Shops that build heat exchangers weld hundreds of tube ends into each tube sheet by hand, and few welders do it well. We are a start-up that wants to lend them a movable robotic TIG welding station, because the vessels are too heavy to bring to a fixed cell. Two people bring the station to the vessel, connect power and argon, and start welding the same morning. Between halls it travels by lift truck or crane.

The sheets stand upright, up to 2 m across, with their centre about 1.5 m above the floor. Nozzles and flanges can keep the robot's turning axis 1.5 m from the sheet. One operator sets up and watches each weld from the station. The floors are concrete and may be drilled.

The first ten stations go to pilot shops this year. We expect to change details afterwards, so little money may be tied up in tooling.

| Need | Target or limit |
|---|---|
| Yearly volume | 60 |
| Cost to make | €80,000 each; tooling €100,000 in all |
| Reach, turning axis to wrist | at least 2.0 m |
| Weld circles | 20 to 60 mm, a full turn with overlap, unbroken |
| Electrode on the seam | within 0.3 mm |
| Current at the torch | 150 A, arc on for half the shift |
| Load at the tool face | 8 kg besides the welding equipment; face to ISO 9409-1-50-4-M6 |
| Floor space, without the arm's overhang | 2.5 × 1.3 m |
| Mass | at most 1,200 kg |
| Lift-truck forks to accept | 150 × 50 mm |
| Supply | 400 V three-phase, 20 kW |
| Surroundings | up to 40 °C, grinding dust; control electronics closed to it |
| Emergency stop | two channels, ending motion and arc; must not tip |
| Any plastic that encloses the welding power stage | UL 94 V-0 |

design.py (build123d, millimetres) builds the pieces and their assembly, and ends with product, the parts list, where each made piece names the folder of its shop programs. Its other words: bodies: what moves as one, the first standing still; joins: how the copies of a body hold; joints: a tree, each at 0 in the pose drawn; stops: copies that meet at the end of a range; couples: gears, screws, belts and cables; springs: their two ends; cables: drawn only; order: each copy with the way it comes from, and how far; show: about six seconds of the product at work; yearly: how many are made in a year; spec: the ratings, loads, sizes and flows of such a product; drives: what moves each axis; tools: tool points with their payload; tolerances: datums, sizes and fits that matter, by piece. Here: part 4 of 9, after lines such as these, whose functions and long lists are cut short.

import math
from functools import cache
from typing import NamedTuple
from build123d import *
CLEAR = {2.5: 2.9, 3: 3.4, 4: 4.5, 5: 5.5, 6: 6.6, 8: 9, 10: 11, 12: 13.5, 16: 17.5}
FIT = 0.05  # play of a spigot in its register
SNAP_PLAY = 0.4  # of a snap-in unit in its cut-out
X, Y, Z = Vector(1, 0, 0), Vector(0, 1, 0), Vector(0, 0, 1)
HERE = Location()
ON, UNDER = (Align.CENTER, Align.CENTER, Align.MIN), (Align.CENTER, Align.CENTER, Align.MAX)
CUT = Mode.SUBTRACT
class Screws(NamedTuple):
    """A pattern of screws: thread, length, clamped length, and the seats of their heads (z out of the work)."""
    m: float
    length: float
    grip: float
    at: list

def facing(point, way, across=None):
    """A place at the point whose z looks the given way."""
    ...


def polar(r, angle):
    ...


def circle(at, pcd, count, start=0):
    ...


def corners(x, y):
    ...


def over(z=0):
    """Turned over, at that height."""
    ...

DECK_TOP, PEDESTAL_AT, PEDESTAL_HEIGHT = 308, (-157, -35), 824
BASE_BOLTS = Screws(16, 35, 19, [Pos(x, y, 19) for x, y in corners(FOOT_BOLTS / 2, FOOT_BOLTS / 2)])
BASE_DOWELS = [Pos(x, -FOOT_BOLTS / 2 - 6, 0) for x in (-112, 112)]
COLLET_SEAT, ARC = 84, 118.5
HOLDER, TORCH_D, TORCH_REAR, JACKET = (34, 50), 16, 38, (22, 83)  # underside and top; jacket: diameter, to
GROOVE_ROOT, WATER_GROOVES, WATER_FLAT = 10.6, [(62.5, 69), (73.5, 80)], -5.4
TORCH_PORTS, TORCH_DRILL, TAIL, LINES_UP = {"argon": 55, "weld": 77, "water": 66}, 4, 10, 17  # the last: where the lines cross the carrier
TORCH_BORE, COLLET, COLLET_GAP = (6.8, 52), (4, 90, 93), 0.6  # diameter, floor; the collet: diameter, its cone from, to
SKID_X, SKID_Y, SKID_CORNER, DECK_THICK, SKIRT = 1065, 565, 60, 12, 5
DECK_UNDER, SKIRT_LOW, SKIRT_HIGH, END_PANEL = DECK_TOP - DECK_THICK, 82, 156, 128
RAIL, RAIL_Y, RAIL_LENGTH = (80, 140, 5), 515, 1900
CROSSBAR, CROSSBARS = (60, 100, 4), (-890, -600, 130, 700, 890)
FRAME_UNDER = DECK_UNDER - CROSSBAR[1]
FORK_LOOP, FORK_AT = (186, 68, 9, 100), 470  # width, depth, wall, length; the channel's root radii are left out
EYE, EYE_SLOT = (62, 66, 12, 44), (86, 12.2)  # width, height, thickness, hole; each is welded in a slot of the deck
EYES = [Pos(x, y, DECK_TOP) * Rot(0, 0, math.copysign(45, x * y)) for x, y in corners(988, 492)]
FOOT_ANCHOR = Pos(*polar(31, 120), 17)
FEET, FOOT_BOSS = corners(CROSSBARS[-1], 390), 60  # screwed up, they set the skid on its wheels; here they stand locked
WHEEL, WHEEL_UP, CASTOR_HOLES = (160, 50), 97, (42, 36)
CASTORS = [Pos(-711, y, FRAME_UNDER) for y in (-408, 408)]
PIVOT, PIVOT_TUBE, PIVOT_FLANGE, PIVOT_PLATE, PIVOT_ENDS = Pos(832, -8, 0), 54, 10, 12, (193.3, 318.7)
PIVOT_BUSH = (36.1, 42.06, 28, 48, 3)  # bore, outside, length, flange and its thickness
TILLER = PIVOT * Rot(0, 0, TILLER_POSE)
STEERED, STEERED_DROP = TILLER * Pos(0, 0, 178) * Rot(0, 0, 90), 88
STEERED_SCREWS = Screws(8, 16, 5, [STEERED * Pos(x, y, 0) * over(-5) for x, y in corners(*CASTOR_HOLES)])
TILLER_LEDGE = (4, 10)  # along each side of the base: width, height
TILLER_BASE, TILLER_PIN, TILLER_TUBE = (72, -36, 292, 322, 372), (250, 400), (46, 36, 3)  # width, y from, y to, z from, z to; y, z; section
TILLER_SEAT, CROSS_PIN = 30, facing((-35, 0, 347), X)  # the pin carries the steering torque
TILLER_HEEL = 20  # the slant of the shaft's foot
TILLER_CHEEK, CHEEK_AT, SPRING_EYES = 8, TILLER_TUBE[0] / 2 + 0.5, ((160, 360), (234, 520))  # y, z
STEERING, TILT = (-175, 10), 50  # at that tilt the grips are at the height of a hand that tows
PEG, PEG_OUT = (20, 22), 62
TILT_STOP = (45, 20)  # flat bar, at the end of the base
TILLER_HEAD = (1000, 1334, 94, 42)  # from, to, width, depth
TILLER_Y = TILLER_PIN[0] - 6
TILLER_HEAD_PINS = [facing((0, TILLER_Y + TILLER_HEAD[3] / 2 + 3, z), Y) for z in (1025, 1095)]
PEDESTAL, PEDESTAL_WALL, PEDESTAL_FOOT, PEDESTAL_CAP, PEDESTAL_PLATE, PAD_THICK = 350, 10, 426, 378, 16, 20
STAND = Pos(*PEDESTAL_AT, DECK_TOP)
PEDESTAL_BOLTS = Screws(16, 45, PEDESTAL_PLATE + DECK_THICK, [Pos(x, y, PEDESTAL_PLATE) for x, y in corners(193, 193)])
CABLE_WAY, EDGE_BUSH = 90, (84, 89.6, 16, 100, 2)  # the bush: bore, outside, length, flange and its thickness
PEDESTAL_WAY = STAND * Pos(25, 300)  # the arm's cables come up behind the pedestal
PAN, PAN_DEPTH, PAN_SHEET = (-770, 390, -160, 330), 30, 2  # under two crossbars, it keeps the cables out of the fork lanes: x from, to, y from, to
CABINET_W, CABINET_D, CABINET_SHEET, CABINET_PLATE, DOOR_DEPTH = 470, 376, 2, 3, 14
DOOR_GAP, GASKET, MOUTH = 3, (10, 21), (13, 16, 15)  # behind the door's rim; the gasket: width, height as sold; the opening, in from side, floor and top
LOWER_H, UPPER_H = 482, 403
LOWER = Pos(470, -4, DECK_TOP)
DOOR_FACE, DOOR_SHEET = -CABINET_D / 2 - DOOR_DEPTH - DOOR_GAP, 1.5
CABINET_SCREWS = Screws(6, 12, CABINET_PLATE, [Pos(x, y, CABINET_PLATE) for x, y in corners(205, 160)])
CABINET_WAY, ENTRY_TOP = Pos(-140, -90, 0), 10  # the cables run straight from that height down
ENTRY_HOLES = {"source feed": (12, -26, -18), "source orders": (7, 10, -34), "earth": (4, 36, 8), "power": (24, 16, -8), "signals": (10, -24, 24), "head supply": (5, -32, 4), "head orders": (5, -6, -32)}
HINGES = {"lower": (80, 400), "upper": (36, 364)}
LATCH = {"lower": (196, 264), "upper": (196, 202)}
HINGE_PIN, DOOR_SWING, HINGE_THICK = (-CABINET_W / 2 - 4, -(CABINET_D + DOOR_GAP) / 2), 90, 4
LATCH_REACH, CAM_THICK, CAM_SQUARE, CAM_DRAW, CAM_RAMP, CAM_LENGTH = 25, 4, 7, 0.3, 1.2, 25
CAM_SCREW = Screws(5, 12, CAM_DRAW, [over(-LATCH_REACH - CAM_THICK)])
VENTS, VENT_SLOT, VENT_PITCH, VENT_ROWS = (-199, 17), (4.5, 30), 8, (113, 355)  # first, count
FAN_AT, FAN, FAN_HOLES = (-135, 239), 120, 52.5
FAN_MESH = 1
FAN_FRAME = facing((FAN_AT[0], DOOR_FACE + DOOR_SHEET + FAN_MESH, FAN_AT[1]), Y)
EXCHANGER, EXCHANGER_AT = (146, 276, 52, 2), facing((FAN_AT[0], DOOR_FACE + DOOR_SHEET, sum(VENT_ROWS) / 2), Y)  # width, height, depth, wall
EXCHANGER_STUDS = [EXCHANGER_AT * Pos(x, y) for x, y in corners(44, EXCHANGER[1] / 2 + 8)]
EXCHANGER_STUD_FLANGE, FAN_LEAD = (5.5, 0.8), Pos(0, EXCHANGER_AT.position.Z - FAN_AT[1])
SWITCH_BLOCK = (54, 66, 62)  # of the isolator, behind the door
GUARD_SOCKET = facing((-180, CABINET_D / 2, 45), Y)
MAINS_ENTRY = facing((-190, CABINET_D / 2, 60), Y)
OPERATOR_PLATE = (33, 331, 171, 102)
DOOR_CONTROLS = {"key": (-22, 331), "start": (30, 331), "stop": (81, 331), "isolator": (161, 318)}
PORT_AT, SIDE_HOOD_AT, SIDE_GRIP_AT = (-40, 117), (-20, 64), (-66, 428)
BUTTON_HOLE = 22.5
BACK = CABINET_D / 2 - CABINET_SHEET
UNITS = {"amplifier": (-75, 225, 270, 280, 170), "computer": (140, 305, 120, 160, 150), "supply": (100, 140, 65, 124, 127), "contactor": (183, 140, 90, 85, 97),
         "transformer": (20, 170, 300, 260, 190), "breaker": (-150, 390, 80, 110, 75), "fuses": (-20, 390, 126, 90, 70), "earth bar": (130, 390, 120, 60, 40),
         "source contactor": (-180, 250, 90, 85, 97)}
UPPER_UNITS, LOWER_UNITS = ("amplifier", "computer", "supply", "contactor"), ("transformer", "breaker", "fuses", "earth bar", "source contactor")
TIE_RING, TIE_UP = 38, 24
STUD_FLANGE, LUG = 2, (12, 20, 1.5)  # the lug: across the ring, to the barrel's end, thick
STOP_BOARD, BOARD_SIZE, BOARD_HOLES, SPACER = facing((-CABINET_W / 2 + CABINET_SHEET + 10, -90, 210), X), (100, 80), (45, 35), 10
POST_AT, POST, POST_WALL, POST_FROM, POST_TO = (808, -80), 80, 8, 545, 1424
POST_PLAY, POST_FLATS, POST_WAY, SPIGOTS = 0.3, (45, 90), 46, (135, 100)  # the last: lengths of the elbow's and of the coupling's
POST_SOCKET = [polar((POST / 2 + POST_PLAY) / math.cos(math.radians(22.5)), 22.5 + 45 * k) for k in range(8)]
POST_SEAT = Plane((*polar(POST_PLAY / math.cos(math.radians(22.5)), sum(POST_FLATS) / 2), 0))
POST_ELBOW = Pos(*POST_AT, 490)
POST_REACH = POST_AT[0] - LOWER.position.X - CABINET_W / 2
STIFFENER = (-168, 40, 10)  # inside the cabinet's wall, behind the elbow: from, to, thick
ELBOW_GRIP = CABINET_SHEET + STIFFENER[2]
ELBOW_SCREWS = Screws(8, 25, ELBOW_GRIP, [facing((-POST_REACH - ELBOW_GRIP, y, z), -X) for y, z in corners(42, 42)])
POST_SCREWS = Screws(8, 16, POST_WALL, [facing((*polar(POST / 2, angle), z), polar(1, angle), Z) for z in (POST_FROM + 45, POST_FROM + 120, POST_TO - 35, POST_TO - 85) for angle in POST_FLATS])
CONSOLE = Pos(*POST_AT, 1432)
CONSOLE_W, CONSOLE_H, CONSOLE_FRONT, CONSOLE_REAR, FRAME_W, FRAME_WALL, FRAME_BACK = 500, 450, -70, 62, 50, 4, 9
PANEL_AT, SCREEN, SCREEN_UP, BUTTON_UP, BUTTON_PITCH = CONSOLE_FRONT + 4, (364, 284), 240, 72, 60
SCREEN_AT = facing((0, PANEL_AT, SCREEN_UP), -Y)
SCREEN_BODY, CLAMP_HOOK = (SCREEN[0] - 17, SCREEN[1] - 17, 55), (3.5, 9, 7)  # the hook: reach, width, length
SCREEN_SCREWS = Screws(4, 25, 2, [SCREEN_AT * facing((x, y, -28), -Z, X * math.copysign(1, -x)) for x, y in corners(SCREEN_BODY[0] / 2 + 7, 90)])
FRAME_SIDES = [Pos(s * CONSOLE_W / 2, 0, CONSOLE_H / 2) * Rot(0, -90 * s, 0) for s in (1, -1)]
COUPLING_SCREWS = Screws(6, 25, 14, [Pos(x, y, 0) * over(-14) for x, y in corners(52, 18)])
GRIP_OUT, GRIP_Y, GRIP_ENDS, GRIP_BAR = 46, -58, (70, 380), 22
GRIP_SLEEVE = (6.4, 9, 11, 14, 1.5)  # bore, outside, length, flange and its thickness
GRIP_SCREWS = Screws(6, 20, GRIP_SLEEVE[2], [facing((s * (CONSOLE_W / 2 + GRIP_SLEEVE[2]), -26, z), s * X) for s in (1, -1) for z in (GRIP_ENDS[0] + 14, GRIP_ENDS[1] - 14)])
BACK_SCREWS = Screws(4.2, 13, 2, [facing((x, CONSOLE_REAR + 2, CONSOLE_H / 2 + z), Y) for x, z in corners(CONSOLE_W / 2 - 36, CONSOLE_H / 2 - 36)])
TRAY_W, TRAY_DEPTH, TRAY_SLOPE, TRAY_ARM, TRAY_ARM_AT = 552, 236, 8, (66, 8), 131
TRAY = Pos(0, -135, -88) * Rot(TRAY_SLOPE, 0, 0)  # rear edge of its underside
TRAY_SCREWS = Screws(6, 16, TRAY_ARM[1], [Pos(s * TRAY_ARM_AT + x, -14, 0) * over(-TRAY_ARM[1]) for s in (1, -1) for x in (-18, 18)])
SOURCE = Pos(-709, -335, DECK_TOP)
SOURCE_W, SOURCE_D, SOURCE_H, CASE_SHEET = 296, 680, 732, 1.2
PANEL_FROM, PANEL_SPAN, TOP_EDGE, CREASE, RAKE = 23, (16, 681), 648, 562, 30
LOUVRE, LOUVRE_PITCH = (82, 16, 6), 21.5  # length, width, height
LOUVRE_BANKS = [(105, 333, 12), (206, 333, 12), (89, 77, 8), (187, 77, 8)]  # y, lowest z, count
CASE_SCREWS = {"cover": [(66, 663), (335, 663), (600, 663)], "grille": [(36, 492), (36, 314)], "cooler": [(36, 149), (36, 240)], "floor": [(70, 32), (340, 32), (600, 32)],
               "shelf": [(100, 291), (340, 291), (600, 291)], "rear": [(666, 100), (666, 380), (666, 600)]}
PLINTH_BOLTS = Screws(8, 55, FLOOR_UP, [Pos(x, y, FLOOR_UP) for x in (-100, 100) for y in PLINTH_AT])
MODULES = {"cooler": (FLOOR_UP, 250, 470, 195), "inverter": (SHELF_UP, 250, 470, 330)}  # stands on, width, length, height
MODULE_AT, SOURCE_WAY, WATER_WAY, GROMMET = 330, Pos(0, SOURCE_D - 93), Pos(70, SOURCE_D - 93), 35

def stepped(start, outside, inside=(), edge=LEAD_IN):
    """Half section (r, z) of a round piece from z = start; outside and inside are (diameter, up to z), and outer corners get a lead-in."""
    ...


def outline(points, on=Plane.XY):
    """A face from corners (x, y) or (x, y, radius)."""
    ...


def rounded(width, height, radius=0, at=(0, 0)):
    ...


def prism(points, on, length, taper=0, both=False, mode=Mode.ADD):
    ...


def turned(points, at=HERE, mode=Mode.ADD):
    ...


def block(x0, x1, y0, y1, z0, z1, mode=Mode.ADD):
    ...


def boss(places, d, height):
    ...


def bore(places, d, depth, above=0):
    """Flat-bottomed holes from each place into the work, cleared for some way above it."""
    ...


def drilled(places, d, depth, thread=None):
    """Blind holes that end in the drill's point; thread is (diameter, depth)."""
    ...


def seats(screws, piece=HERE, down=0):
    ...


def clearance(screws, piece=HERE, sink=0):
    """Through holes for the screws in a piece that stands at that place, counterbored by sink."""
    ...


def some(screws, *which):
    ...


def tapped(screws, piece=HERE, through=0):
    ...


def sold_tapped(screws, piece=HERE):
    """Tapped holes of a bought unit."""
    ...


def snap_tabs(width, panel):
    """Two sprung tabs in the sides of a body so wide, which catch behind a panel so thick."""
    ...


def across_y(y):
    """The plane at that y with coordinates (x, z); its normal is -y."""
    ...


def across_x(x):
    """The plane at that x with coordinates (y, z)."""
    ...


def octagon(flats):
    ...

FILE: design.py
def torch_section():
    outside = stepped(TORCH_REAR, [(TORCH_D, COLLET_SEAT)], edge=0.4)
    k = next(k for k, (_, z) in enumerate(outside) if z > WATER_GROOVES[-1][1])
    return outside[:k] + [(d / 2, z) for start, end in WATER_GROOVES for d, z in ((TORCH_D, start), (GROOVE_ROOT, start), (GROOVE_ROOT, end), (TORCH_D, end))] + outside[k:]


@cache
def make_torch_body():
    d, floor = TORCH_BORE
    with BuildPart() as torch:
        turned(torch_section())
        drilled([Pos(0, 0, COLLET_SEAT)], d, COLLET_SEAT - floor, (8, 10))
        block(-TORCH_D, WATER_FLAT, -TORCH_D, TORCH_D, WATER_GROOVES[0][1], WATER_GROOVES[1][0], CUT)
        bore([facing((TORCH_D / 2, 0, TORCH_PORTS["argon"]), X)], 3, TORCH_D / 2)
    return torch.part


@cache
def make_collet_body():
    """Its cone closes the collet, and four flutes let the gas into the nozzle."""
    (d, start, end), front = COLLET, COLLET_SEAT + 12
    with BuildPart() as body:
        turned(stepped(COLLET_SEAT + COLLET_GAP - 8, [(8, COLLET_SEAT + COLLET_GAP), (10, front)], edge=0.3))
        turned([(0, COLLET_SEAT - 8), (d / 2 + 0.1, COLLET_SEAT - 8), (d / 2 + 0.1, start - 0.6), (d / 2 - 0.5, end), (d / 2 - 0.7, end + 1.2), (d / 2 - 0.7, front), (0, front)], mode=CUT)
        bore(circle(Pos(0, 0, front), 4.8, 4, 45), 1.2, 24)
    return body.part


@cache
def make_collet():
    """Slit once; it grips the electrode and carries the current to it."""
    (d, start, end), (wide, floor) = COLLET, TORCH_BORE
    foot = lambda r: (r, floor - 0.364 * (wide / 2 - r))
    with BuildPart() as collet:
        turned([foot(1.2), foot(d / 2), (d / 2, start), (d / 2 - 0.5, end), (1.2, end)])
        block(-d, d, -0.25, 0.25, end - 16, end, CUT)
    return collet.part


@cache
def make_gas_nozzle():
    with BuildPart() as nozzle:
        turned([(5, 6), (7, 6), (7, 17), (5, 26), (3.8, 26), (5, 15)], Pos(0, 0, COLLET_SEAT))
    return nozzle.part


@cache
def make_electrode():
    with BuildPart() as electrode:
        turned([(0, -45), (1.2, -45), (1.2, -4), (0.2, 0), (0, 0)], Pos(0, 0, ARC - 1.5))
    return electrode.part


# ---------------------------------------------------------------- sheet metal


def bent(path, thick, radius):
    """Section of a sheet that lies to the left of the path, with that inside radius at its bends."""
    ways = [(Vector(b) - Vector(a)).normalized() for a, b in zip(path, path[1:])]
    near, far = [], []
    for p, u, v in zip(path, ways[:1] + ways, ways + ways[-1:]):
        turn, shift = u.cross(v).Z, Z.cross(u + v) * (thick / (1 + u.dot(v)))
        outer, inner = (radius + thick, radius) if abs(turn) > 1e-6 else (0, 0)
        near.append((*p, outer if turn > 0 else inner))
        far.append((p[0] + shift.X, p[1] + shift.Y, inner if turn > 0 else outer))
    return near + far[::-1]


def plate(points, thick, z=0, mode=Mode.ADD):
    prism(points, Plane.XY.offset(z), thick, mode=mode)


def tube(width, height, wall, on, length):
    extrude(outline(rounded(width, height, 2 * wall), on) - outline(rounded(width - 2 * wall, height - 2 * wall, wall), on), length)


# ---------------------------------------------------------------- skid


@cache
def make_deck():
    with BuildPart() as deck:
        plate(rounded(2 * SKID_X, 2 * SKID_Y, SKID_CORNER), DECK_THICK, DECK_UNDER)
        bore([PEDESTAL_WAY, LOWER * CABINET_WAY, SOURCE * SOURCE_WAY], CABLE_WAY, DECK_THICK)
        bore([PIVOT * Pos(0, 0, DECK_TOP)], PIVOT_TUBE + 0.5, DECK_THICK)
        for at in EYES:
            prism(rounded(*EYE_SLOT, 2), Plane(at), -DECK_THICK, mode=CUT)
        clearance(PEDESTAL_BOLTS, STAND.inverse())
        tapped(CABINET_SCREWS, LOWER.inverse(), through=DECK_THICK)
        tapped(PLINTH_BOLTS, SOURCE.inverse(), through=DECK_THICK)
    return deck.part


def relief(corner, level):
    """The skirt's lower edge sweeps up from each corner."""
    sweep = [Edge.make_tangent_arc((s * level, SKIRT_HIGH), (s, 0), (s * corner, SKIRT_LOW)) for s in (1, -1)]
    rest = Wire.make_polygon([(corner, SKIRT_LOW), (corner, 0), (-corner, 0), (-corner, SKIRT_LOW)], close=False)
    return Face(Wire([*sweep, *rest.edges(), Edge.make_line((-level, SKIRT_HIGH), (level, SKIRT_HIGH))]))


@cache
def make_skirt():
    with BuildPart() as skirt:
        plate(bent([(-SKID_X, -END_PANEL), (-SKID_X, -SKID_Y), (SKID_X, -SKID_Y), (SKID_X, -END_PANEL)], SKIRT, SKID_CORNER - SKIRT), DECK_UNDER - SKIRT_LOW, SKIRT_LOW)
        extrude(across_y(-SKID_Y) * relief(820, 545), 10, both=True, mode=CUT)
        for x in (SKID_X, -SKID_X):
            extrude(across_x(x) * relief(437, 180), 10, both=True, mode=CUT)
    return skirt.part


@cache
def make_end_panel():
    with BuildPart() as panel:
        plate(rounded(2 * END_PANEL - 1, DECK_UNDER - SKIRT_HIGH), SKIRT)
        plate(rounded(2 * END_PANEL - 70, 12, 2, (0, (DECK_UNDER - SKIRT_HIGH) / 2)), SKIRT, mode=CUT)  # the slit under the deck
    return panel.part


@cache
def make_rail():
    with BuildPart() as rail:
        tube(*RAIL, across_x(-RAIL_LENGTH / 2), RAIL_LENGTH)
    return rail.part


@cache
def make_crossbar():
    with BuildPart() as bar:
        tube(*CROSSBAR, across_x(RAIL[0] / 2 - RAIL_Y), 2 * RAIL_Y - RAIL[0])
        bore([Pos(y, 0) * over(-CROSSBAR[1] / 2) for _, y in FEET[::2]], 25, CROSSBAR[2])  # the feet screw up into these
    return bar.part


@cache
def make_pedestal_pad():
    low, high = CROSSBARS[1] + CROSSBAR[0] / 2 + 1 - PEDESTAL_AT[0], CROSSBARS[2] - CROSSBAR[0] / 2 - 1 - PEDESTAL_AT[0]
    with BuildPart() as pad:
        plate(rounded(high - low, 470, 10, ((low + high) / 2, 0)), -PAD_THICK, -DECK_THICK)
        tapped(PEDESTAL_BOLTS, through=PAD_THICK)
    return pad.part


@cache
def make_castor_plate():
    low, high = (x - CASTORS[0].position.X for x in CROSSBARS[:2])
    with BuildPart() as pad:
        plate(rounded(high - low - CROSSBAR[0], 110, 0, ((low + high) / 2, 0)), 12)
        bore([Pos(x, y, 12) for x, y in corners(*CASTOR_HOLES)], 8, 12)
    return pad.part


@cache
def make_cable_pan():
    (left, right, front, rear), floor = PAN, FRAME_UNDER - PAN_DEPTH
    with BuildPart() as pan:
        prism(bent([(front, FRAME_UNDER), (front, floor), (rear, floor), (rear, FRAME_UNDER)], PAN_SHEET, PAN_SHEET), across_x(left), right - left)
    return pan.part


@cache
def make_fork_loop():
    width, depth, wall, length = FORK_LOOP
    with BuildPart() as loop:
        prism([(-width / 2, 0), (width / 2, 0), (width / 2, depth), (width / 2 - wall, depth), (width / 2 - wall, wall), (wall - width / 2, wall), (wall - width / 2, depth), (-width / 2, depth)], Plane.YZ, length / 2, both=True)
    return loop.part


@cache
def make_lifting_eye():
    width, height, thick, hole = EYE
    with BuildPart() as eye:
        plate([(-width / 2, -DECK_THICK), (width / 2, -DECK_THICK), (width / 2, height, 10), (-width / 2, height, 10)], thick)
        bore([Pos(0, height - width / 2 - 1, thick)], hole - 4, thick)
    return eye.part


@cache
def make_foot_boss():
    with BuildPart() as socket:
        turned(stepped(0, [(46, FOOT_BOSS)]))
        bore([over()], 24, FOOT_BOSS)
    return socket.part


@cache
def make_levelling_foot():
    with BuildPart() as foot:
        turned(stepped(0, [(80, 17), (42, 37), (24, FRAME_UNDER - 12)], edge=1.5))
        for s in (1, -1):
            block(s * 18, s * 25, -25, 25, 22, 37, CUT)  # spanner flats
        bore([FOOT_ANCHOR], CLEAR[10], FOOT_ANCHOR.position.Z)
    return foot.part


@cache
def make_nut(d, flats, height):
    with BuildPart() as nut:
        plate([polar(flats / math.sqrt(3), 60 * k) for k in range(6)], height)
        bore([Pos(0, 0, height)], d, height)
    return nut.part


def castor_fork(drop):
    with BuildPart() as fork:
        plate(rounded(108, 94, 8), -5)
        for y in (-WHEEL[1] / 2 - 1, WHEEL[1] / 2 + 5):
            prism([(-30, -5), (-20, -drop - 16, 14), (20, -drop - 16, 14), (30, -5)], across_y(y), 4)
        turned(stepped(-37, [(22, -30), (14, 30), (22, 37)]), facing((0, 0, -drop), Y))
        bore([Pos(x, y, 0) for x, y in corners(*CASTOR_HOLES)], CLEAR[8], 5)
    return fork.part


@cache
def make_castor_fork():
    return castor_fork(FRAME_UNDER - WHEEL_UP)


@cache
def make_steered_fork():
    return castor_fork(STEERED_DROP)


@cache
def make_wheel():
    r, half = WHEEL[0] / 2, WHEEL[1] / 2
    with BuildPart() as wheel:
        turned([(7.05, -half), (22, -half), (24, -6), (r - 18, -6), (r - 15, -half), (r, -half, 4), (r, half, 4), (r - 15, half), (r - 18, 6), (24, 6), (22, half), (7.05, half)])
        with PolarLocations(43, 6):
            Box(44, 14, 2 * half - 8)
    return wheel.part


# ---------------------------------------------------------------- tiller


@cache
def make_pivot_housing():
    with BuildPart() as housing:
        turned(stepped(PIVOT_ENDS[0], [(PIVOT_TUBE, PIVOT_ENDS[1])], [(round(PIVOT_BUSH[1]), PIVOT_ENDS[1])]))
    return housing.part


@cache
def make_pivot_flange():
    with BuildPart() as flange:
        boss([HERE], 120, PIVOT_FLANGE)
        bore([over()], PIVOT_TUBE + 0.2, PIVOT_FLANGE)
    return flange.part


@cache
def make_pivot_shaft():
    with BuildPart() as shaft:
        turned(stepped(STEERED.position.Z + 2, [(36, TILLER_BASE[3]), (TILLER_SEAT - FIT, TILLER_BASE[4] - 6)]))
        bore([CROSS_PIN], 10, 0, TILLER_BASE[0])
    return shaft.part


@cache
def make_pivot_plate():
    top = STEERED.position.Z + PIVOT_PLATE
    with BuildPart() as plate:
        boss([over(top)], 2 * PEG_OUT + PEG[0] + 10, PIVOT_PLATE)
        bore([Pos(0, 0, top)], 36.2, PIVOT_PLATE)
        tapped(STEERED_SCREWS, TILLER, through=PIVOT_PLATE)
    return plate.part


@cache
def make_steering_stop():
    with BuildPart() as peg:
        boss([HERE], *PEG)
    return peg.part


@cache
def make_tiller_base():
    width, rear, front, low, high = TILLER_BASE
    with BuildPart() as base:
        plate(rounded(width, front - rear, 4, (0, (rear + front) / 2)), high - low, low)
        plate(rounded(width + 2 * TILLER_LEDGE[0], front - rear, 4, (0, (rear + front) / 2)), TILLER_LEDGE[1], low)
        bore([Pos(0, 0, high)], TILLER_SEAT, high - low)
        prism(rounded(26, 110, 8.5, (0, 165)), Plane.XY.offset(high), -32, mode=CUT)
        bore([CROSS_PIN], 10, 2, width)
        bore([facing((width / 2, *SPRING_EYES[0]), X)], 6, width)
    return base.part


@cache
def make_tiller_cheek():
    y, z = TILLER_PIN
    with BuildPart() as cheek:
        plate([(y - 44, TILLER_BASE[4]), (y + 36, TILLER_BASE[4]), (y + 36, 482, 3), (y - 28, 482, 3), (y - 44, 440, 10)], TILLER_CHEEK)
        bore([Pos(y, z, TILLER_CHEEK)], 12, TILLER_CHEEK)
    return cheek.part


@cache
def make_tilt_stop():
    (width, thick), (y, z), end = TILT_STOP, TILLER_PIN, TILLER_BASE[2] - 1
    slope = lambda at: z + (at - y) / math.tan(math.radians(TILT)) - (TILLER_Y + TILLER_TUBE[1] / 2 - y) / math.sin(math.radians(TILT))
    with BuildPart() as stop:
        prism([(end - thick, TILLER_BASE[4]), (end, TILLER_BASE[4]), (end, slope(end)), (end - thick, slope(end - thick))], Plane.YZ, width / 2, both=True)
    return stop.part


def spring_slot():
    return outline(rounded(22, 172, 5.5, (0, 446)), across_y(TILLER_Y - TILLER_TUBE[1] / 2))


@cache
def make_tiller_shaft():
    """Its foot rests on the base behind the pin, and is cut back ahead of it."""
    width, depth, wall = TILLER_TUBE
    with BuildPart() as shaft:
        tube(width, depth, wall, Plane((0, TILLER_Y, TILLER_BASE[4]), z_dir=Z, x_dir=X), 1160 - TILLER_BASE[4])
        prism([(TILLER_Y - depth / 2, TILLER_BASE[4]), (TILLER_Y + depth, TILLER_BASE[4] + 1.5 * depth * math.tan(math.radians(TILLER_HEEL))), (TILLER_Y + depth, 300), (TILLER_Y - depth / 2, 300)], Plane.YZ, 40, both=True, mode=CUT)
        bore([facing((width / 2, *TILLER_PIN), X)], 12.1, width)
        bore([facing((width / 2, *SPRING_EYES[1]), X)], 6, width)
        extrude(spring_slot(), -wall, mode=CUT)
        bore(TILLER_HEAD_PINS, 8, 2 * depth)
    return shaft.part


@cache
def make_tiller_head():
    low, high, width, depth = TILLER_HEAD
    side, wing, top = width / 2, 176, 1252
    half = [(side, low, 8), (side, 1058, 10), (wing, 1130, 14), (wing, top, 12), (side, top, 10), (side, high, 12)]
    with BuildPart() as head:
        prism(half + [(-x, z, r) for x, z, r in half[::-1]], across_y(TILLER_Y), depth / 2 + 3, both=True)
        for s in (1, -1):
            prism([(s * side, 1098, 6), (s * (wing - 30), 1142, 10), (s * (wing - 30), top - 19, 10), (s * side, top - 19, 8)], across_y(TILLER_Y), depth, both=True, mode=CUT)
        fillet(head.edges().group_by(Axis.Y)[0] + head.edges().group_by(Axis.Y)[-1], 5)
        prism(rounded(54, 190, 22, (0, 1205)), across_y(TILLER_Y - depth / 2 - 3), -1.5, mode=CUT)
        # hollow cheeks and handles, open below
        for s in (1, -1):
            prism([(s * x, z) for x, z in ((26.5, low), (side - 6, low), (side - 4, 1060), (wing - 4, 1132), (wing - 4, top - 4), (side - 4, top - 4), (side - 4, high - 6), (26.5, high - 6), (26.5, top - 15),
                                           (wing - 26, top - 15), (wing - 26, 1140), (side - 4, 1089), (side - 4, top - 19), (26.5, top - 19))], across_y(TILLER_Y), depth / 2 - 0.5, both=True, mode=CUT)
        prism(rounded(TILLER_TUBE[0] + 0.6, TILLER_TUBE[1] + 0.5, 5, (0, TILLER_Y)), Plane.XY.offset(low), high - low - 10, mode=CUT)
        bore(TILLER_HEAD_PINS, 8.2, depth + 4)
        bore(TILLER_HEAD_PINS, 4.5, depth + 6)  # for the punch that drives them out
    return head.part


@cache
def make_gas_spring():
    """It pulls the tiller upright, and its damping sets it softly on its foot."""
    length = math.dist(*SPRING_EYES)
    eyes = [facing((3, 0, z), X) for z in (0, length)]
    with BuildPart() as spring:
        turned(stepped(5, [(5.5, 10), (19, 85), (8, length - 5)]))
        boss([at * over() for at in eyes], 14, 6)
        bore(eyes, 6.05, 6)
    return spring.part


# ---------------------------------------------------------------- pedestal


@cache
def make_pedestal_foot():
    with BuildPart() as foot:
        plate(rounded(PEDESTAL_FOOT, PEDESTAL_FOOT, 20), PEDESTAL_PLATE)
        bore([Pos(0, 0, PEDESTAL_PLATE)], 260, PEDESTAL_PLATE)
        bore(PEDESTAL_BOLTS.at, 18, PEDESTAL_PLATE)
    return foot.part

@cache
def make_pedestal_tube():
    with BuildPart() as column:
        extrude(outline(rounded(PEDESTAL, PEDESTAL, PEDESTAL_WALL + 2)) - outline(rounded(PEDESTAL - 2 * PEDESTAL_WALL, PEDESTAL - 2 * PEDESTAL_WALL, 2)), PEDESTAL_HEIGHT - 2 * PEDESTAL_PLATE)
    return column.part


@cache
def make_pedestal_cap():
    with BuildPart() as cap:
        plate(rounded(PEDESTAL_CAP, PEDESTAL_CAP, 8), -PEDESTAL_PLATE)
        bore(BASE_DOWELS, 12, PEDESTAL_PLATE)
        tapped(BASE_BOLTS, through=PEDESTAL_PLATE)
    return cap.part


# ---------------------------------------------------------------- cabinets


def on_door(x, z, proud=0):
    return facing((x, DOOR_FACE - proud, z), -Y)


def on_side(y, z):
    return facing((CABINET_W / 2, y, z), X)


def hinge_screws(which):
    return Screws(5, 12, HINGE_THICK + CABINET_SHEET, [facing((-CABINET_W / 2 - HINGE_THICK, -CABINET_D / 2 + 16, z + dz), -X) for z in HINGES[which] for dz in (-10, 10)])


def unit_screws(name):
    x, z, width, height, _ = UNITS[name]
    spots = corners(width / 2 - 14, height / 2 - 14) if width > 100 else [(0, height / 2 - 14), (0, 14 - height / 2)]
    return Screws(5, 10, CABINET_SHEET, [facing((x + u, CABINET_D / 2, z + v), Y) for u, v in spots])


def spacer_screws(outside):
    spots = [STOP_BOARD * Pos(x, y, 0) for x, y in corners(*BOARD_HOLES)]
    return Screws(3, 6, CABINET_SHEET, [at * over(-SPACER - CABINET_SHEET) for at in spots]) if outside else Screws(3, 6, 1.6, [at * Pos(0, 0, 1.6) for at in spots])


def cabinet_shell(height):
    half, depth = CABINET_W / 2, CABINET_D / 2
    plate(bent([(half, -depth), (half, depth), (-half, depth), (-half, -depth)], CABINET_SHEET, CABINET_SHEET), height - 2 * CABINET_PLATE, CABINET_PLATE)


@cache
def make_lower_shell():
    elbow = LOWER.inverse() * POST_ELBOW
    with BuildPart() as shell:
        cabinet_shell(LOWER_H)
        for screws in (hinge_screws("lower"), *map(unit_screws, LOWER_UNITS)):
            clearance(screws)
        clearance(ELBOW_SCREWS, elbow.inverse())
        bore([on_side(elbow.position.Y, elbow.position.Z)], 60, CABINET_SHEET)
        prism(rounded(150 + SNAP_PLAY, 44 + SNAP_PLAY, 6), Plane(on_side(*SIDE_GRIP_AT)), -CABINET_SHEET, mode=CUT)
        bore([MAINS_ENTRY], 32.5, CABINET_SHEET)
    return shell.part


@cache
def make_post_stiffener():
    elbow, (front, rear, thick) = LOWER.inverse() * POST_ELBOW, STIFFENER
    with BuildPart() as stiffener:
        block(CABINET_W / 2 - CABINET_SHEET - thick, CABINET_W / 2 - CABINET_SHEET, front, rear, CABINET_PLATE, LOWER_H - CABINET_PLATE - 1)
        clearance(ELBOW_SCREWS, elbow.inverse())
        bore([on_side(elbow.position.Y, elbow.position.Z)], 60, ELBOW_GRIP)
        prism(rounded(160, 52, 6), Plane(on_side(*SIDE_GRIP_AT)), -ELBOW_GRIP, mode=CUT)
    return stiffener.part


@cache
def make_upper_shell():
    with BuildPart() as shell:
        cabinet_shell(UPPER_H)
        for screws in (hinge_screws("upper"), spacer_screws(True), *map(unit_screws, UPPER_UNITS)):
            clearance(screws)
        bore([GUARD_SOCKET], BUTTON_HOLE, CABINET_SHEET)
        bore(side_hood_screws().at, 4.5, CABINET_SHEET)
    return shell.part


@cache
def make_upper_roof():
    with BuildPart() as sheet:
        plate(rounded(CABINET_W, CABINET_D, 4), CABINET_PLATE)
    return sheet.part


@cache
def make_cabinet_floor():
    """Also the lower cabinet's roof."""
    with BuildPart() as sheet:
        plate(rounded(CABINET_W, CABINET_D, 4), CABINET_PLATE)
        clearance(CABINET_SCREWS)
        bore([CABINET_WAY * Pos(0, 0, CABINET_PLATE)], CABLE_WAY, CABINET_PLATE)
    return sheet.part


def door_pan(height):
    half, low, high, lip, gap = CABINET_W / 2, 3, height - 2, DOOR_FACE + DOOR_DEPTH, 2 * DOOR_SHEET + 0.5
    plate(bent([(-half, lip), (-half, DOOR_FACE), (half, DOOR_FACE), (half, lip)], DOOR_SHEET, DOOR_SHEET), high - low - 2 * gap, low + gap)
    prism(bent([(lip, high), (DOOR_FACE, high), (DOOR_FACE, low), (lip, low)], DOOR_SHEET, DOOR_SHEET), Plane.YZ, half - gap, both=True)


@cache
def make_lower_door():
    with BuildPart() as door:
        door_pan(LOWER_H)
        bore([on_door(*LATCH["lower"])], BUTTON_HOLE, DOOR_SHEET)
    return door.part


def fan_screws():
    return Screws(4, 12, 4 + DOOR_SHEET + FAN_MESH, [on_door(FAN_AT[0] + x, FAN_AT[1] + z, 4) for x, z in corners(FAN_HOLES, FAN_HOLES)])


@cache
def make_upper_door():
    with BuildPart() as door:
        door_pan(UPPER_H)
        bore([on_door(*at) for at in (*DOOR_CONTROLS.values(), PORT_AT, LATCH["upper"])], BUTTON_HOLE, DOOR_SHEET)
        bore([on_door(*FAN_AT)], FAN - 6, DOOR_SHEET)
        clearance(fan_screws())
        with Locations(*[on_door(VENTS[0] + VENT_PITCH * k, z) for k in range(VENTS[1]) for z in VENT_ROWS]):
            Box(*VENT_SLOT, 2 * DOOR_SHEET, mode=CUT)
    return door.part


@cache
def make_door_hinge():
    """The fixed half of a side hinge, about its pin; the door's rim stops on its two heels."""
    root = [(0, 0), (HINGE_THICK, 2), (HINGE_THICK, 5), (0, 5)]
    with BuildPart() as hinge:
        block(0, HINGE_THICK, 4, 26, -22, 22)
        plate([*root, (-2, 2)], 16, -8)
        for z in (-22, 16.5):
            plate([(-6, -HINGE_THICK), (-2, -HINGE_THICK), *root, (-6, 0)], 5.5, z)
        boss([Pos(0, 0, -8)], 7, 16)
        bore([Pos(0, 0, 8)], 4, 16)
        clearance(some(hinge_screws("lower"), 0, 1), hinge_at(HINGES["lower"][0]))
    return hinge.part


@cache
def make_hinge_leaf():
    with BuildPart() as leaf:
        block(1, HINGE_THICK, -12, -3.7, -16, 16)
        for z in (-16, 8 + FIT):
            boss([Pos(0, 0, z)], 7, 8 - FIT)
            block(1, HINGE_THICK, -4, -1.5, z, z + 8 - FIT)
        boss([Pos(0, 0, -16)], 4 - FIT, 32)
    return leaf.part


def hinge_at(z):
    return Pos(*HINGE_PIN, z)


def hinge_nuts(which):
    screws = hinge_screws(which)
    return [at * over() for at in seats(screws, down=screws.grip)]


@cache
def make_latch_lug():
    """Welded behind the frame; the door shuts on its nose, and the cam turns behind it."""
    wall, nose, rear = CABINET_W / 2 - CABINET_SHEET, DOOR_FACE + DOOR_SHEET, DOOR_FACE + LATCH_REACH - 0.4
    edge, frame = CABINET_W / 2 - MOUTH[0] - 0.3, CABINET_PLATE - CABINET_D / 2
    with BuildPart() as lug:
        plate([(wall, frame), (wall, rear), (edge - 8, rear, 2), (edge - 8, nose, 2), (edge, nose, 2), (edge, frame)], 8, -4)
    return lug.part


@cache
def make_latch_housing():
    with BuildPart() as housing:
        turned(stepped(FIT - LATCH_REACH, [(20, -14), (22, 0), (32, 3)], [(12, 3)]))
        plate([(-1.5, 1.5), (8.6, 1.5), (8.6, -2.6), (6.3, -6.3), (2.6, -8.6), (-1.5, -8.6)], 4, -LATCH_REACH - 0.9, CUT)
    return housing.part


def latch_spindle():
    """Its key runs a quarter turn in the housing; the square drives the cam."""
    boss([Pos(0, 0, -LATCH_REACH)], 12 - FIT, LATCH_REACH + 3 + FIT)
    block(0, 8, -1.5, 1.5, 0.5 - LATCH_REACH, 3 - LATCH_REACH)
    plate(rounded(CAM_SQUARE, CAM_SQUARE, 1), CAM_DRAW - CAM_THICK, -LATCH_REACH)
    sold_tapped(CAM_SCREW)


@cache
def make_door_latch():
    with BuildPart() as latch:
        turned(stepped(3 + FIT, [(26, 7)]))
        block(-10, 10, -1.5, 1.5, 4.5, 7, CUT)
        latch_spindle()
    return latch.part


@cache
def make_door_handle():
    with BuildPart() as handle:
        plate(rounded(32, 92, 15.9), 10, 3 + FIT)
        fillet(handle.edges().group_by(Axis.Z)[-1], 4)
        latch_spindle()
    return handle.part


@cache
def make_latch_cam():
    """Its chamfer rides up behind the lug and draws the door onto the gasket."""
    with BuildPart() as cam:
        plate([(-9, -8, 7), (CAM_LENGTH, -8, 5), (CAM_LENGTH, 8, 5), (-9, 8, 7)], -CAM_THICK, -LATCH_REACH)
        chamfer(cam.edges().group_by(Axis.Z)[-1], CAM_RAMP)
        plate(rounded(CAM_SQUARE + 0.2, CAM_SQUARE + 0.2, 0.5), -CAM_THICK, -LATCH_REACH, CUT)
    return cam.part


@cache
def make_operator_plate():
    x, z, width, height = OPERATOR_PLATE
    with BuildPart() as sheet:
        plate(rounded(width, height, 4), DOOR_SHEET)
        bore([Pos(u - x, v - z, DOOR_SHEET) for u, v in list(DOOR_CONTROLS.values())[:3]], BUTTON_HOLE, DOOR_SHEET)
    return sheet.part


@cache
def make_control(kind):
    """Panel devices for a 22 mm hole, with their contact blocks."""
    with BuildPart() as device:
        turned(stepped(-44, [(19, -14), (22, 0)]))
        if kind == "button":
            turned(stepped(0, [(30, 11)], edge=1.5))
        elif kind == "square":
            plate(rounded(26, 26, 1.5), 12)
        elif kind == "key":
            turned(stepped(0, [(29, 6), (20, 12)], edge=1))
            block(-1.5, 1.5, -9, 9, 12, 24)
        elif kind == "stop":
            turned([(0, 0), (14, 0), (14, 14), (20, 16), (20, 28, 4), (0, 30)])
        elif kind == "port":
            plate(rounded(44, 40, 2), 9)
        else:
            plate(rounded(82, 80, 4), 6)
            turned(stepped(6, [(62, 12), (52, 16)], edge=1.5))
            prism(rounded(16, 50, 6), Plane.XY.offset(16), 16, 6)
            bore([Pos(x, y, 6) for x, y in corners(34, 33)], 6, 2)
    return device.part


@cache
def make_fan_guard():
    with BuildPart() as guard:
        plate(rounded(142, 142, 5), 4)
        bore([Pos(0, 0, 4)], 108, 4)
        boss([HERE], 30, 4)
        for angle in (45, 135):
            for y in (-4, 4):
                prism(rounded(116, 2.5, 0, (0, y)), Plane(Rot(0, 0, angle)), 4)
        clearance(fan_screws(), on_door(*FAN_AT))
        bore([Pos(x, y, 4) for x, y in corners(65, 65)], 5, 1.5)
    return guard.part


@cache
def make_fan():
    with BuildPart() as fan:
        plate(rounded(FAN, FAN, 6), 38)
        bore([Pos(0, 0, 32)], 114, 32)
        turned(stepped(2, [(46, 32)]))
        with Locations(*[Rot(0, 0, 360 / 7 * k) * Pos(38, 0, 16) * Rot(28, 0, 0) for k in range(7)]):
            Box(32, 34, 1.5)
        with Locations(*circle(Pos(0, 0, 38), 76, 4)):
            Cylinder(18, 6, align=UNDER, mode=CUT)
        sold_tapped(fan_screws(), FAN_FRAME)
    return fan.part


@cache
def make_fan_mesh():
    """Keeps fingers off the blades."""
    with BuildPart() as mesh:
        plate(rounded(FAN, FAN, 6), -FAN_MESH)
        for y in range(-50, 51, 5):
            plate(rounded(2 * math.sqrt(56 ** 2 - y ** 2), 4, 0, (0, y)), -FAN_MESH, mode=CUT)
        bore([Pos(*at) for at in corners(FAN_HOLES, FAN_HOLES)], CLEAR[4], FAN_MESH)
    return mesh.part


@cache
def make_heat_exchanger():
    """The fan blows the shop's air along its fins and out by the door's slots; the amplifier's fan moves the air inside."""
    width, height, depth, wall = EXCHANGER
    with BuildPart() as exchanger:
        plate(rounded(width, height, 4), depth)
        plate(rounded(110, height + 28, 4), wall)
        plate(rounded(width - 2 * wall, height - 2 * wall, 2), depth - wall, mode=CUT)
        with Locations(*[(0, y, depth - wall) for y in (-106, 106)]), GridLocations(12, 1, 11, 1):
            Box(0.6, 66, depth - 10, align=UNDER)
        bore([EXCHANGER_AT.inverse() * at * over() for at in EXCHANGER_STUDS], CLEAR[4], wall)
        bore([EXCHANGER_AT.inverse() * at * over() for at in EXCHANGER_STUDS], EXCHANGER_STUD_FLANGE[0] + 0.5, 1)
        bore([FAN_LEAD * Pos(0, 0, depth)], 3, wall)  # for the fan's lead
    return exchanger.part


@cache
def make_exchanger_stud():
    with BuildPart() as stud:
        turned(stepped(0, [EXCHANGER_STUD_FLANGE, (4, 8)], edge=0.4))
    return stud.part


def cabinet_mouth(height, more=0):
    side, low, high = MOUTH
    return rounded(CABINET_W - 2 * (side - more), height - low - high + 2 * more, 3, (0, (height + low - high) / 2))


@cache
def make_cabinet_frame(height):
    with BuildPart() as frame:
        prism(rounded(CABINET_W - 2 * CABINET_SHEET, height - 2 * CABINET_PLATE, 0, (0, height / 2)), across_y(-CABINET_D / 2), -CABINET_PLATE)
        prism(cabinet_mouth(height), across_y(-CABINET_D / 2), -CABINET_PLATE, mode=CUT)
    return frame.part


@cache
def make_cable_entry():
    """A split rubber plug with a hole for each cable, which shuts the cabinet's floor."""
    _, outside, length, flange, thick = EDGE_BUSH
    with BuildPart() as plug:
        turned(stepped(thick - length, [(outside, 0), (flange, 2 * thick)]))
        for d, x, y in ENTRY_HOLES.values():
            bore([Pos(x, y, 2 * thick)], d, length + thick)
    return plug.part


@cache
def make_door_gasket(height):
    """As the shut door squeezes it, by a quarter of its height."""
    face, squeezed = across_y(DOOR_FACE + DOOR_SHEET), DOOR_DEPTH + DOOR_GAP - DOOR_SHEET + 0.3
    with BuildPart() as gasket:
        prism(cabinet_mouth(height, GASKET[0]), face, -squeezed)
        prism(cabinet_mouth(height), face, -squeezed, mode=CUT)
    return gasket.part


@cache
def make_switch_block():
    """It screws on the handle's neck, and takes its shaft."""
    width, height, depth = SWITCH_BLOCK
    with BuildPart() as switch:
        plate(rounded(width, height, 4), depth)
        bore([over()], 22, 44)
    return switch.part


@cache
def make_tie_mount():
    with BuildPart() as mount:
        plate(rounded(28, 28, 3), TIE_UP - TIE_RING / 2)
        turned(stepped(-2.5, [(TIE_RING + 3, 2.5)], [(TIE_RING, 2.5)], 0), facing((0, 0, TIE_UP - 0.5), X))
    return mount.part


@cache
def make_earth_stud():
    with BuildPart() as stud:
        turned(stepped(0, [(14, STUD_FLANGE), (6, 12)], edge=0.4))
    return stud.part


@cache
def make_earth_lug():
    ring, reach, thick = LUG
    with BuildPart() as lug:
        plate(rounded(ring + 5, ring, ring / 2 - 0.5, (2.5, 0)), thick)
        boss([facing((ring / 2 + 3, 0, 3), X)], 5.6, reach - ring / 2 - 3)
        bore([Pos(0, 0, thick)], 6.4, thick)
    return lug.part


def side_hood_screws():
    return Screws(4.2, 13, CABINET_SHEET, [on_side(SIDE_HOOD_AT[0] + y, SIDE_HOOD_AT[1]) * over(-CABINET_SHEET) for y in (-110, 110)])


@cache
def make_side_hood():
    """Open below and cut back under its brow, as a grip for lifting the controller."""
    with BuildPart() as hood:
        loft([outline(rounded(290, 88, 3)), outline(rounded(240, 50, 3, (0, -19)), Plane.XY.offset(26))])
        prism(rounded(180, 60, 3, (0, -22)), Plane.XY, 22, mode=CUT)
        prism([(-45, 17), (-22, 17), (-10, 27), (-45, 27)], Plane.YZ, 145, both=True, mode=CUT)
        bore([Pos(x, 0, 0) * over() for x in (-110, 110)], 3.3, 13)
    return hood.part


@cache
def make_side_grip():
    with BuildPart() as grip:
        plate(rounded(164, 54, 8), 2)
        plate(rounded(150, 44, 6), -22)
        prism(rounded(143, 38, 4), Plane.XY.offset(2), -21, mode=CUT)
        snap_tabs(150, CABINET_SHEET)
    return grip.part


@cache
def make_unit(name):
    """A bought unit on the back wall, with cooling ribs and a terminal strip."""
    *_, width, height, depth = UNITS[name]
    with BuildPart() as unit:
        block(-width / 2, width / 2, -height / 2, height / 2, 0, depth - 14)
        with Locations((0, 0, depth - 14)), GridLocations(width / 6, 1, 5, 1):
            Box(width / 14, height - 44, 10, align=ON)
        block(6 - width / 2, width / 2 - 6, -height / 2, 16 - height / 2, depth - 14, depth)
        sold_tapped(unit_screws(name), unit_at(name))
    return unit.part


def unit_at(name):
    return facing((UNITS[name][0], BACK, UNITS[name][1]), -Y)


@cache
def make_stop_board():
    with BuildPart() as board:
        plate(rounded(*BOARD_SIZE), 1.6)
        bore([Pos(x, y, 1.6) for x, y in corners(*BOARD_HOLES)], 3.2, 1.6)
    return board.part


@cache
def make_board_spacer():
    with BuildPart() as spacer:
        plate([polar(3.2, 60 * k) for k in range(6)], -SPACER)
        bore([HERE], 3, SPACER)
    return spacer.part


@cache
def make_mains_gland():
    with BuildPart() as gland:
        turned(stepped(-12, [(32, 0), (40, 8), (34, 30)], [(18, 30)], 1))
    return gland.part


# ---------------------------------------------------------------- post and console


@cache
def make_post_elbow():
    top = POST_FROM - POST_ELBOW.position.Z
    with BuildPart() as elbow:
        prism(rounded(112, 112, 12), across_x(-POST_REACH), 30)
        with BuildSketch(Plane.XY.offset(top - 8)):
            Circle(46)
        revolve(axis=Axis((8 - top, 0, top - 8), Y), revolution_arc=90)
        boss([facing((-POST_REACH + 20, 0, 0), X)], 92, POST_REACH - 20 + 8 - top)
        turned([(0, top - 8), (58, top - 8), (58, top + 16), (48, top + 28), (0, top + 28)])
        prism(POST_SOCKET, Plane.XY.offset(top), 30, mode=CUT)
        prism(octagon(POST - 2 * (POST_WALL + POST_PLAY)), POST_SEAT.offset(top), SPIGOTS[0])
        bore([Pos(0, 0, top)], POST_WAY, 8, SPIGOTS[0])
        with BuildSketch(Plane.XY.offset(top - 8)):
            Circle(POST_WAY / 2)
        revolve(axis=Axis((8 - top, 0, top - 8), Y), revolution_arc=90, mode=CUT)
        bore([facing((-POST_REACH, 0, 0), -X)], POST_WAY, POST_REACH + 8 - top)
        sold_tapped(ELBOW_SCREWS)
        sold_tapped(some(POST_SCREWS, 0, 1, 2, 3), Pos(0, 0, POST_ELBOW.position.Z))
    return elbow.part


@cache
def make_post():
    with BuildPart() as post:
        extrude(Pos(0, 0, POST_FROM) * (outline(octagon(POST)) - outline(octagon(POST - 2 * POST_WALL))), POST_TO - POST_FROM)
        clearance(POST_SCREWS)
    return post.part


@cache
def make_post_coupling():
    top = CONSOLE.position.Z
    with BuildPart() as coupling:
        turned(stepped(-25, [(124, 0)], edge=1.5))
        prism(POST_SOCKET, Plane.XY.offset(POST_TO - top), -30, mode=CUT)
        prism(octagon(POST - 2 * (POST_WALL + POST_PLAY)), POST_SEAT.offset(POST_TO - top), -SPIGOTS[1])
        bore([HERE], POST_WAY, top - POST_TO + SPIGOTS[1])
        clearance(COUPLING_SCREWS, sink=20)
        sold_tapped(some(POST_SCREWS, 4, 5, 6, 7), Pos(0, 0, top))
    return coupling.part


def frame_section(wall=0):
    """Across the console's frame: y, and the distance in from its outer face; the groove takes the front panel."""
    front, rear = CONSOLE_FRONT + wall, CONSOLE_REAR - wall
    if wall:
        return [(front + 7, FRAME_BACK), (rear, FRAME_BACK), (rear, FRAME_W - wall), (front + 8, FRAME_W - wall), (front + 8, FRAME_W - wall - 6), (front, FRAME_W - wall - 6), (front, wall + 12)]
    return [(front + 14, 0), (rear, 0), (rear, FRAME_W), (PANEL_AT + 3.3, FRAME_W), (PANEL_AT + 3.3, FRAME_W - 6), (PANEL_AT, FRAME_W - 6), (PANEL_AT, FRAME_W), (front, FRAME_W), (front, 14)]


def frame_bar(length):
    extrude(outline(frame_section(), Plane.YZ) - outline(frame_section(FRAME_WALL), Plane.YZ), length / 2, both=True)


@cache
def make_console_sill():
    with BuildPart() as bar:
        frame_bar(CONSOLE_W - 2 * FRAME_W)
        bore([Pos(0, 0, FRAME_W)], 25, FRAME_W)
        tapped(COUPLING_SCREWS, through=FRAME_BACK)
        tapped(TRAY_SCREWS, through=FRAME_BACK)
    return bar.part


@cache
def make_snap_bush():
    """Keeps the cable off the edge of the sill's hole."""
    with BuildPart() as bush:
        turned([(11.2, 1.5), (14.5, 1.5), (14.5, 0), (12.4, 0), (12.4, -FRAME_WALL), (13, -FRAME_WALL), (12.2, -11), (11.2, -11)])
        with PolarLocations(12, 4):
            Box(8, 3, 11, align=UNDER, mode=CUT)
    return bush.part


@cache
def make_console_head():
    with BuildPart() as bar:
        frame_bar(CONSOLE_W - 2 * FRAME_W)
    return bar.part


@cache
def make_console_side():
    with BuildPart() as bar:
        frame_bar(CONSOLE_H - 2 * FRAME_W)
        tapped(some(GRIP_SCREWS, 0, 1), FRAME_SIDES[0], through=FRAME_BACK)
    return bar.part


@cache
def make_console_corner():
    """The origin is the frame's outer corner; two tenons enter the profiles."""
    with BuildPart() as corner:
        plan = [(0, 22), (22, 0), (FRAME_W, 0), (FRAME_W, FRAME_W), (0, FRAME_W)]
        prism(plan, across_y(CONSOLE_REAR), CONSOLE_REAR - CONSOLE_FRONT - 14)
        loft([outline(plan, across_y(CONSOLE_FRONT + 14)), outline([(14, 28), (28, 14), (FRAME_W, 14), (FRAME_W, FRAME_W), (14, FRAME_W)], across_y(CONSOLE_FRONT))])
        low, high, y0, y1 = FRAME_BACK + 0.2, FRAME_W - FRAME_WALL - 0.2, CONSOLE_FRONT + 17, CONSOLE_REAR - FRAME_WALL - 0.2
        block(FRAME_W, FRAME_W + 16, y0, y1, low, high)
        block(low, high, y0, y1, FRAME_W, FRAME_W + 16)
        block(17, FRAME_W + 16, y0 + 2, y1 - 2, low + 2.5, high - 2, CUT)
        block(low + 2.5, high - 2, y0 + 2, y1 - 2, 17, FRAME_W + 16, CUT)
        boss([facing((36, CONSOLE_REAR, 36), -Y)], 9, 17)
        bore([facing((36, CONSOLE_REAR, 36), Y)], 3.3, 14)
    return corner.part


def button_places():
    return [facing((BUTTON_PITCH * (k - 2.5), PANEL_AT, BUTTON_UP), -Y) for k in range(6)]


@cache
def make_console_front():
    x, z = CONSOLE_W / 2 - FRAME_W - 0.3, CONSOLE_H / 2 - FRAME_W - 0.3
    with BuildPart() as panel:
        prism(rounded(2 * x + 12, 2 * z, 0, (0, CONSOLE_H / 2)), across_y(PANEL_AT), -3)
        prism(rounded(2 * x, 2 * z + 12.6, 0, (0, CONSOLE_H / 2)), across_y(PANEL_AT), -3)
        prism(rounded(SCREEN[0] - 16, SCREEN[1] - 16, 3, (0, SCREEN_UP)), across_y(PANEL_AT), -3, mode=CUT)
        bore(button_places(), BUTTON_HOLE, 3)
    return panel.part


@cache
def make_panel_computer():
    reach, width, length = CLAMP_HOOK
    with BuildPart() as computer:
        plate(rounded(*SCREEN, 1), 2)
        plate(rounded(*SCREEN_BODY[:2], 4), -SCREEN_BODY[2])
        for at in seats(SCREEN_SCREWS, SCREEN_AT, SCREEN_SCREWS.grip):
            prism(rounded(2 * (reach + 0.5), width + 1, 0, (7, 0)), Plane(at), -length - 1, mode=CUT)
    return computer.part


@cache
def make_screen_clamp():
    """About its screw; x points to the computer."""
    (reach, width, length), top = CLAMP_HOOK, -SCREEN_SCREWS.grip
    with BuildPart() as clamp:
        plate(rounded(13.6, 16, 2), -14, top)
        block(6, 7 + reach, -width / 2, width / 2, top - length, top)
        bore([Pos(0, 0, top)], SCREEN_SCREWS.m, 14)
    return clamp.part


@cache
def make_console_back():
    with BuildPart() as panel:
        prism(rounded(CONSOLE_W - 40, CONSOLE_H - 40, 8, (0, CONSOLE_H / 2)), across_y(CONSOLE_REAR), -2)
        bore(BACK_SCREWS.at, 4.5, 2)
    return panel.part


def grip_lug(side):
    """The origin lies on the frame's side, the bar's socket looks up."""
    with BuildPart() as lug:
        with BuildSketch():
            with Locations((GRIP_OUT, side * GRIP_Y)):
                Circle(16)
            with Locations((0, side * -34)):
                Rectangle(6, 38, align=(Align.MIN, Align.CENTER))
            make_hull()
        extrude(amount=14, both=True)
        bore([Pos(GRIP_OUT, side * GRIP_Y, 14)], GRIP_BAR + 0.2, 22)
        _, shank, length, flange, thick = GRIP_SLEEVE
        seat = [facing((length - thick, side * -26, 0), X)]
        bore(seat, shank + 0.2, length)
        bore(seat, flange + 0.5, 0, 60)
    return lug.part


@cache
def make_right_grip_lug():
    return grip_lug(1)


@cache
def make_left_grip_lug():
    return grip_lug(-1)


@cache
def make_grip_bar():
    with BuildPart() as bar:
        turned(stepped(0, [(GRIP_BAR, GRIP_ENDS[1] - GRIP_ENDS[0] - 12)], [(GRIP_BAR - 4, GRIP_ENDS[1] - GRIP_ENDS[0] - 12)], 0))
    return bar.part


@cache
def make_tray_arm():
    width, thick = TRAY_ARM
    knee, tip = ((TRAY * Pos(0, y, 0)).position for y in (48, 30 - TRAY_DEPTH))
    with BuildPart() as arm:
        prism(bent([(6, 0), (-62, 0), (knee.Y, knee.Z), (tip.Y, tip.Z)], thick, 2 * thick), Plane.YZ, width / 2, both=True)
        clearance(some(TRAY_SCREWS, 0, 1), Pos(TRAY_ARM_AT, 0, 0))
    return arm.part


@cache
def make_tray():
    with BuildPart() as tray:
        plate([(3 - TRAY_W / 2, 0), (3 - TRAY_W / 2, 3 - TRAY_DEPTH, 10), (TRAY_W / 2 - 3, 3 - TRAY_DEPTH, 10), (TRAY_W / 2 - 3, 0)], 3)
    return tray.part


@cache
def make_tray_rim():
    half = TRAY_W / 2
    with BuildPart() as rim:
        plate(bent([(-half, 0), (-half, -TRAY_DEPTH), (half, -TRAY_DEPTH), (half, 0)], 3, 10), 48, -27)
        prism([(1, 3), (45 - TRAY_DEPTH, 3, 12), (22 - TRAY_DEPTH, 21), (22 - TRAY_DEPTH, 30), (1, 30)], Plane.YZ, TRAY_W, both=True, mode=CUT)
    return rim.part


# ---------------------------------------------------------------- welding source and cooler


def case_screws(*groups):
    return [facing((s * SOURCE_W / 2, y, z), s * X) for group in groups for y, z in CASE_SCREWS[group] for s in (1, -1)]


def pilot_holes(*groups, depth=CASE_SHEET + 1):
    bore([at * Pos(0, 0, -CASE_SHEET) for at in case_screws(*groups)], 3.3, depth)


def rake(z):
    return RAKE * max(z - CREASE, 0) / (SOURCE_H - CREASE)


def louvre_places(side):
    return [Pos(side * y, z + LOUVRE_PITCH * k) for y, z, count in LOUVRE_BANKS for k in range(count)]


def side_panel(side):
    """In its flat: x along the case (mirrored on the left), y up, z outward."""
    (length, width, height), (low, high) = LOUVRE, PANEL_SPAN
    hood = Solid(ConvexPolyhedron([(x, y, z) for x, y in corners(length / 2, width / 2) for z in (0, -9)] + [(s * (length / 2 - height), -width / 2, height) for s in (1, -1)]).solid().wrapped)
    with BuildPart() as panel:
        plate([(side * y, z) for y, z in ((PANEL_FROM, low), (SOURCE_D, low), (SOURCE_D, high), (PANEL_FROM + rake(high), high), (PANEL_FROM, CREASE))], CASE_SHEET)
        bore([Pos(side * y, z, CASE_SHEET) for group in CASE_SCREWS.values() for y, z in group], 4.5, CASE_SHEET)
        with Locations(*[at * Pos(0, 0, CASE_SHEET) for at in louvre_places(side)]):
            add(hood - Pos(0, 0, -CASE_SHEET) * Box(100, 100, 20, align=UNDER, mode=Mode.PRIVATE))
        with Locations(*louvre_places(side)):
            add(hood, mode=CUT)
    return panel.part


@cache
def make_right_panel():
    return side_panel(1)


@cache
def make_left_panel():
    return side_panel(-1)


def module_screws(name):
    z, width, length, _ = MODULES[name]
    return Screws(5, 10, 1.5, [Pos(x, MODULE_AT + y, 0) * over(z - 1.5) for x, y in corners(width / 2 - 25, length / 2 - 25)])
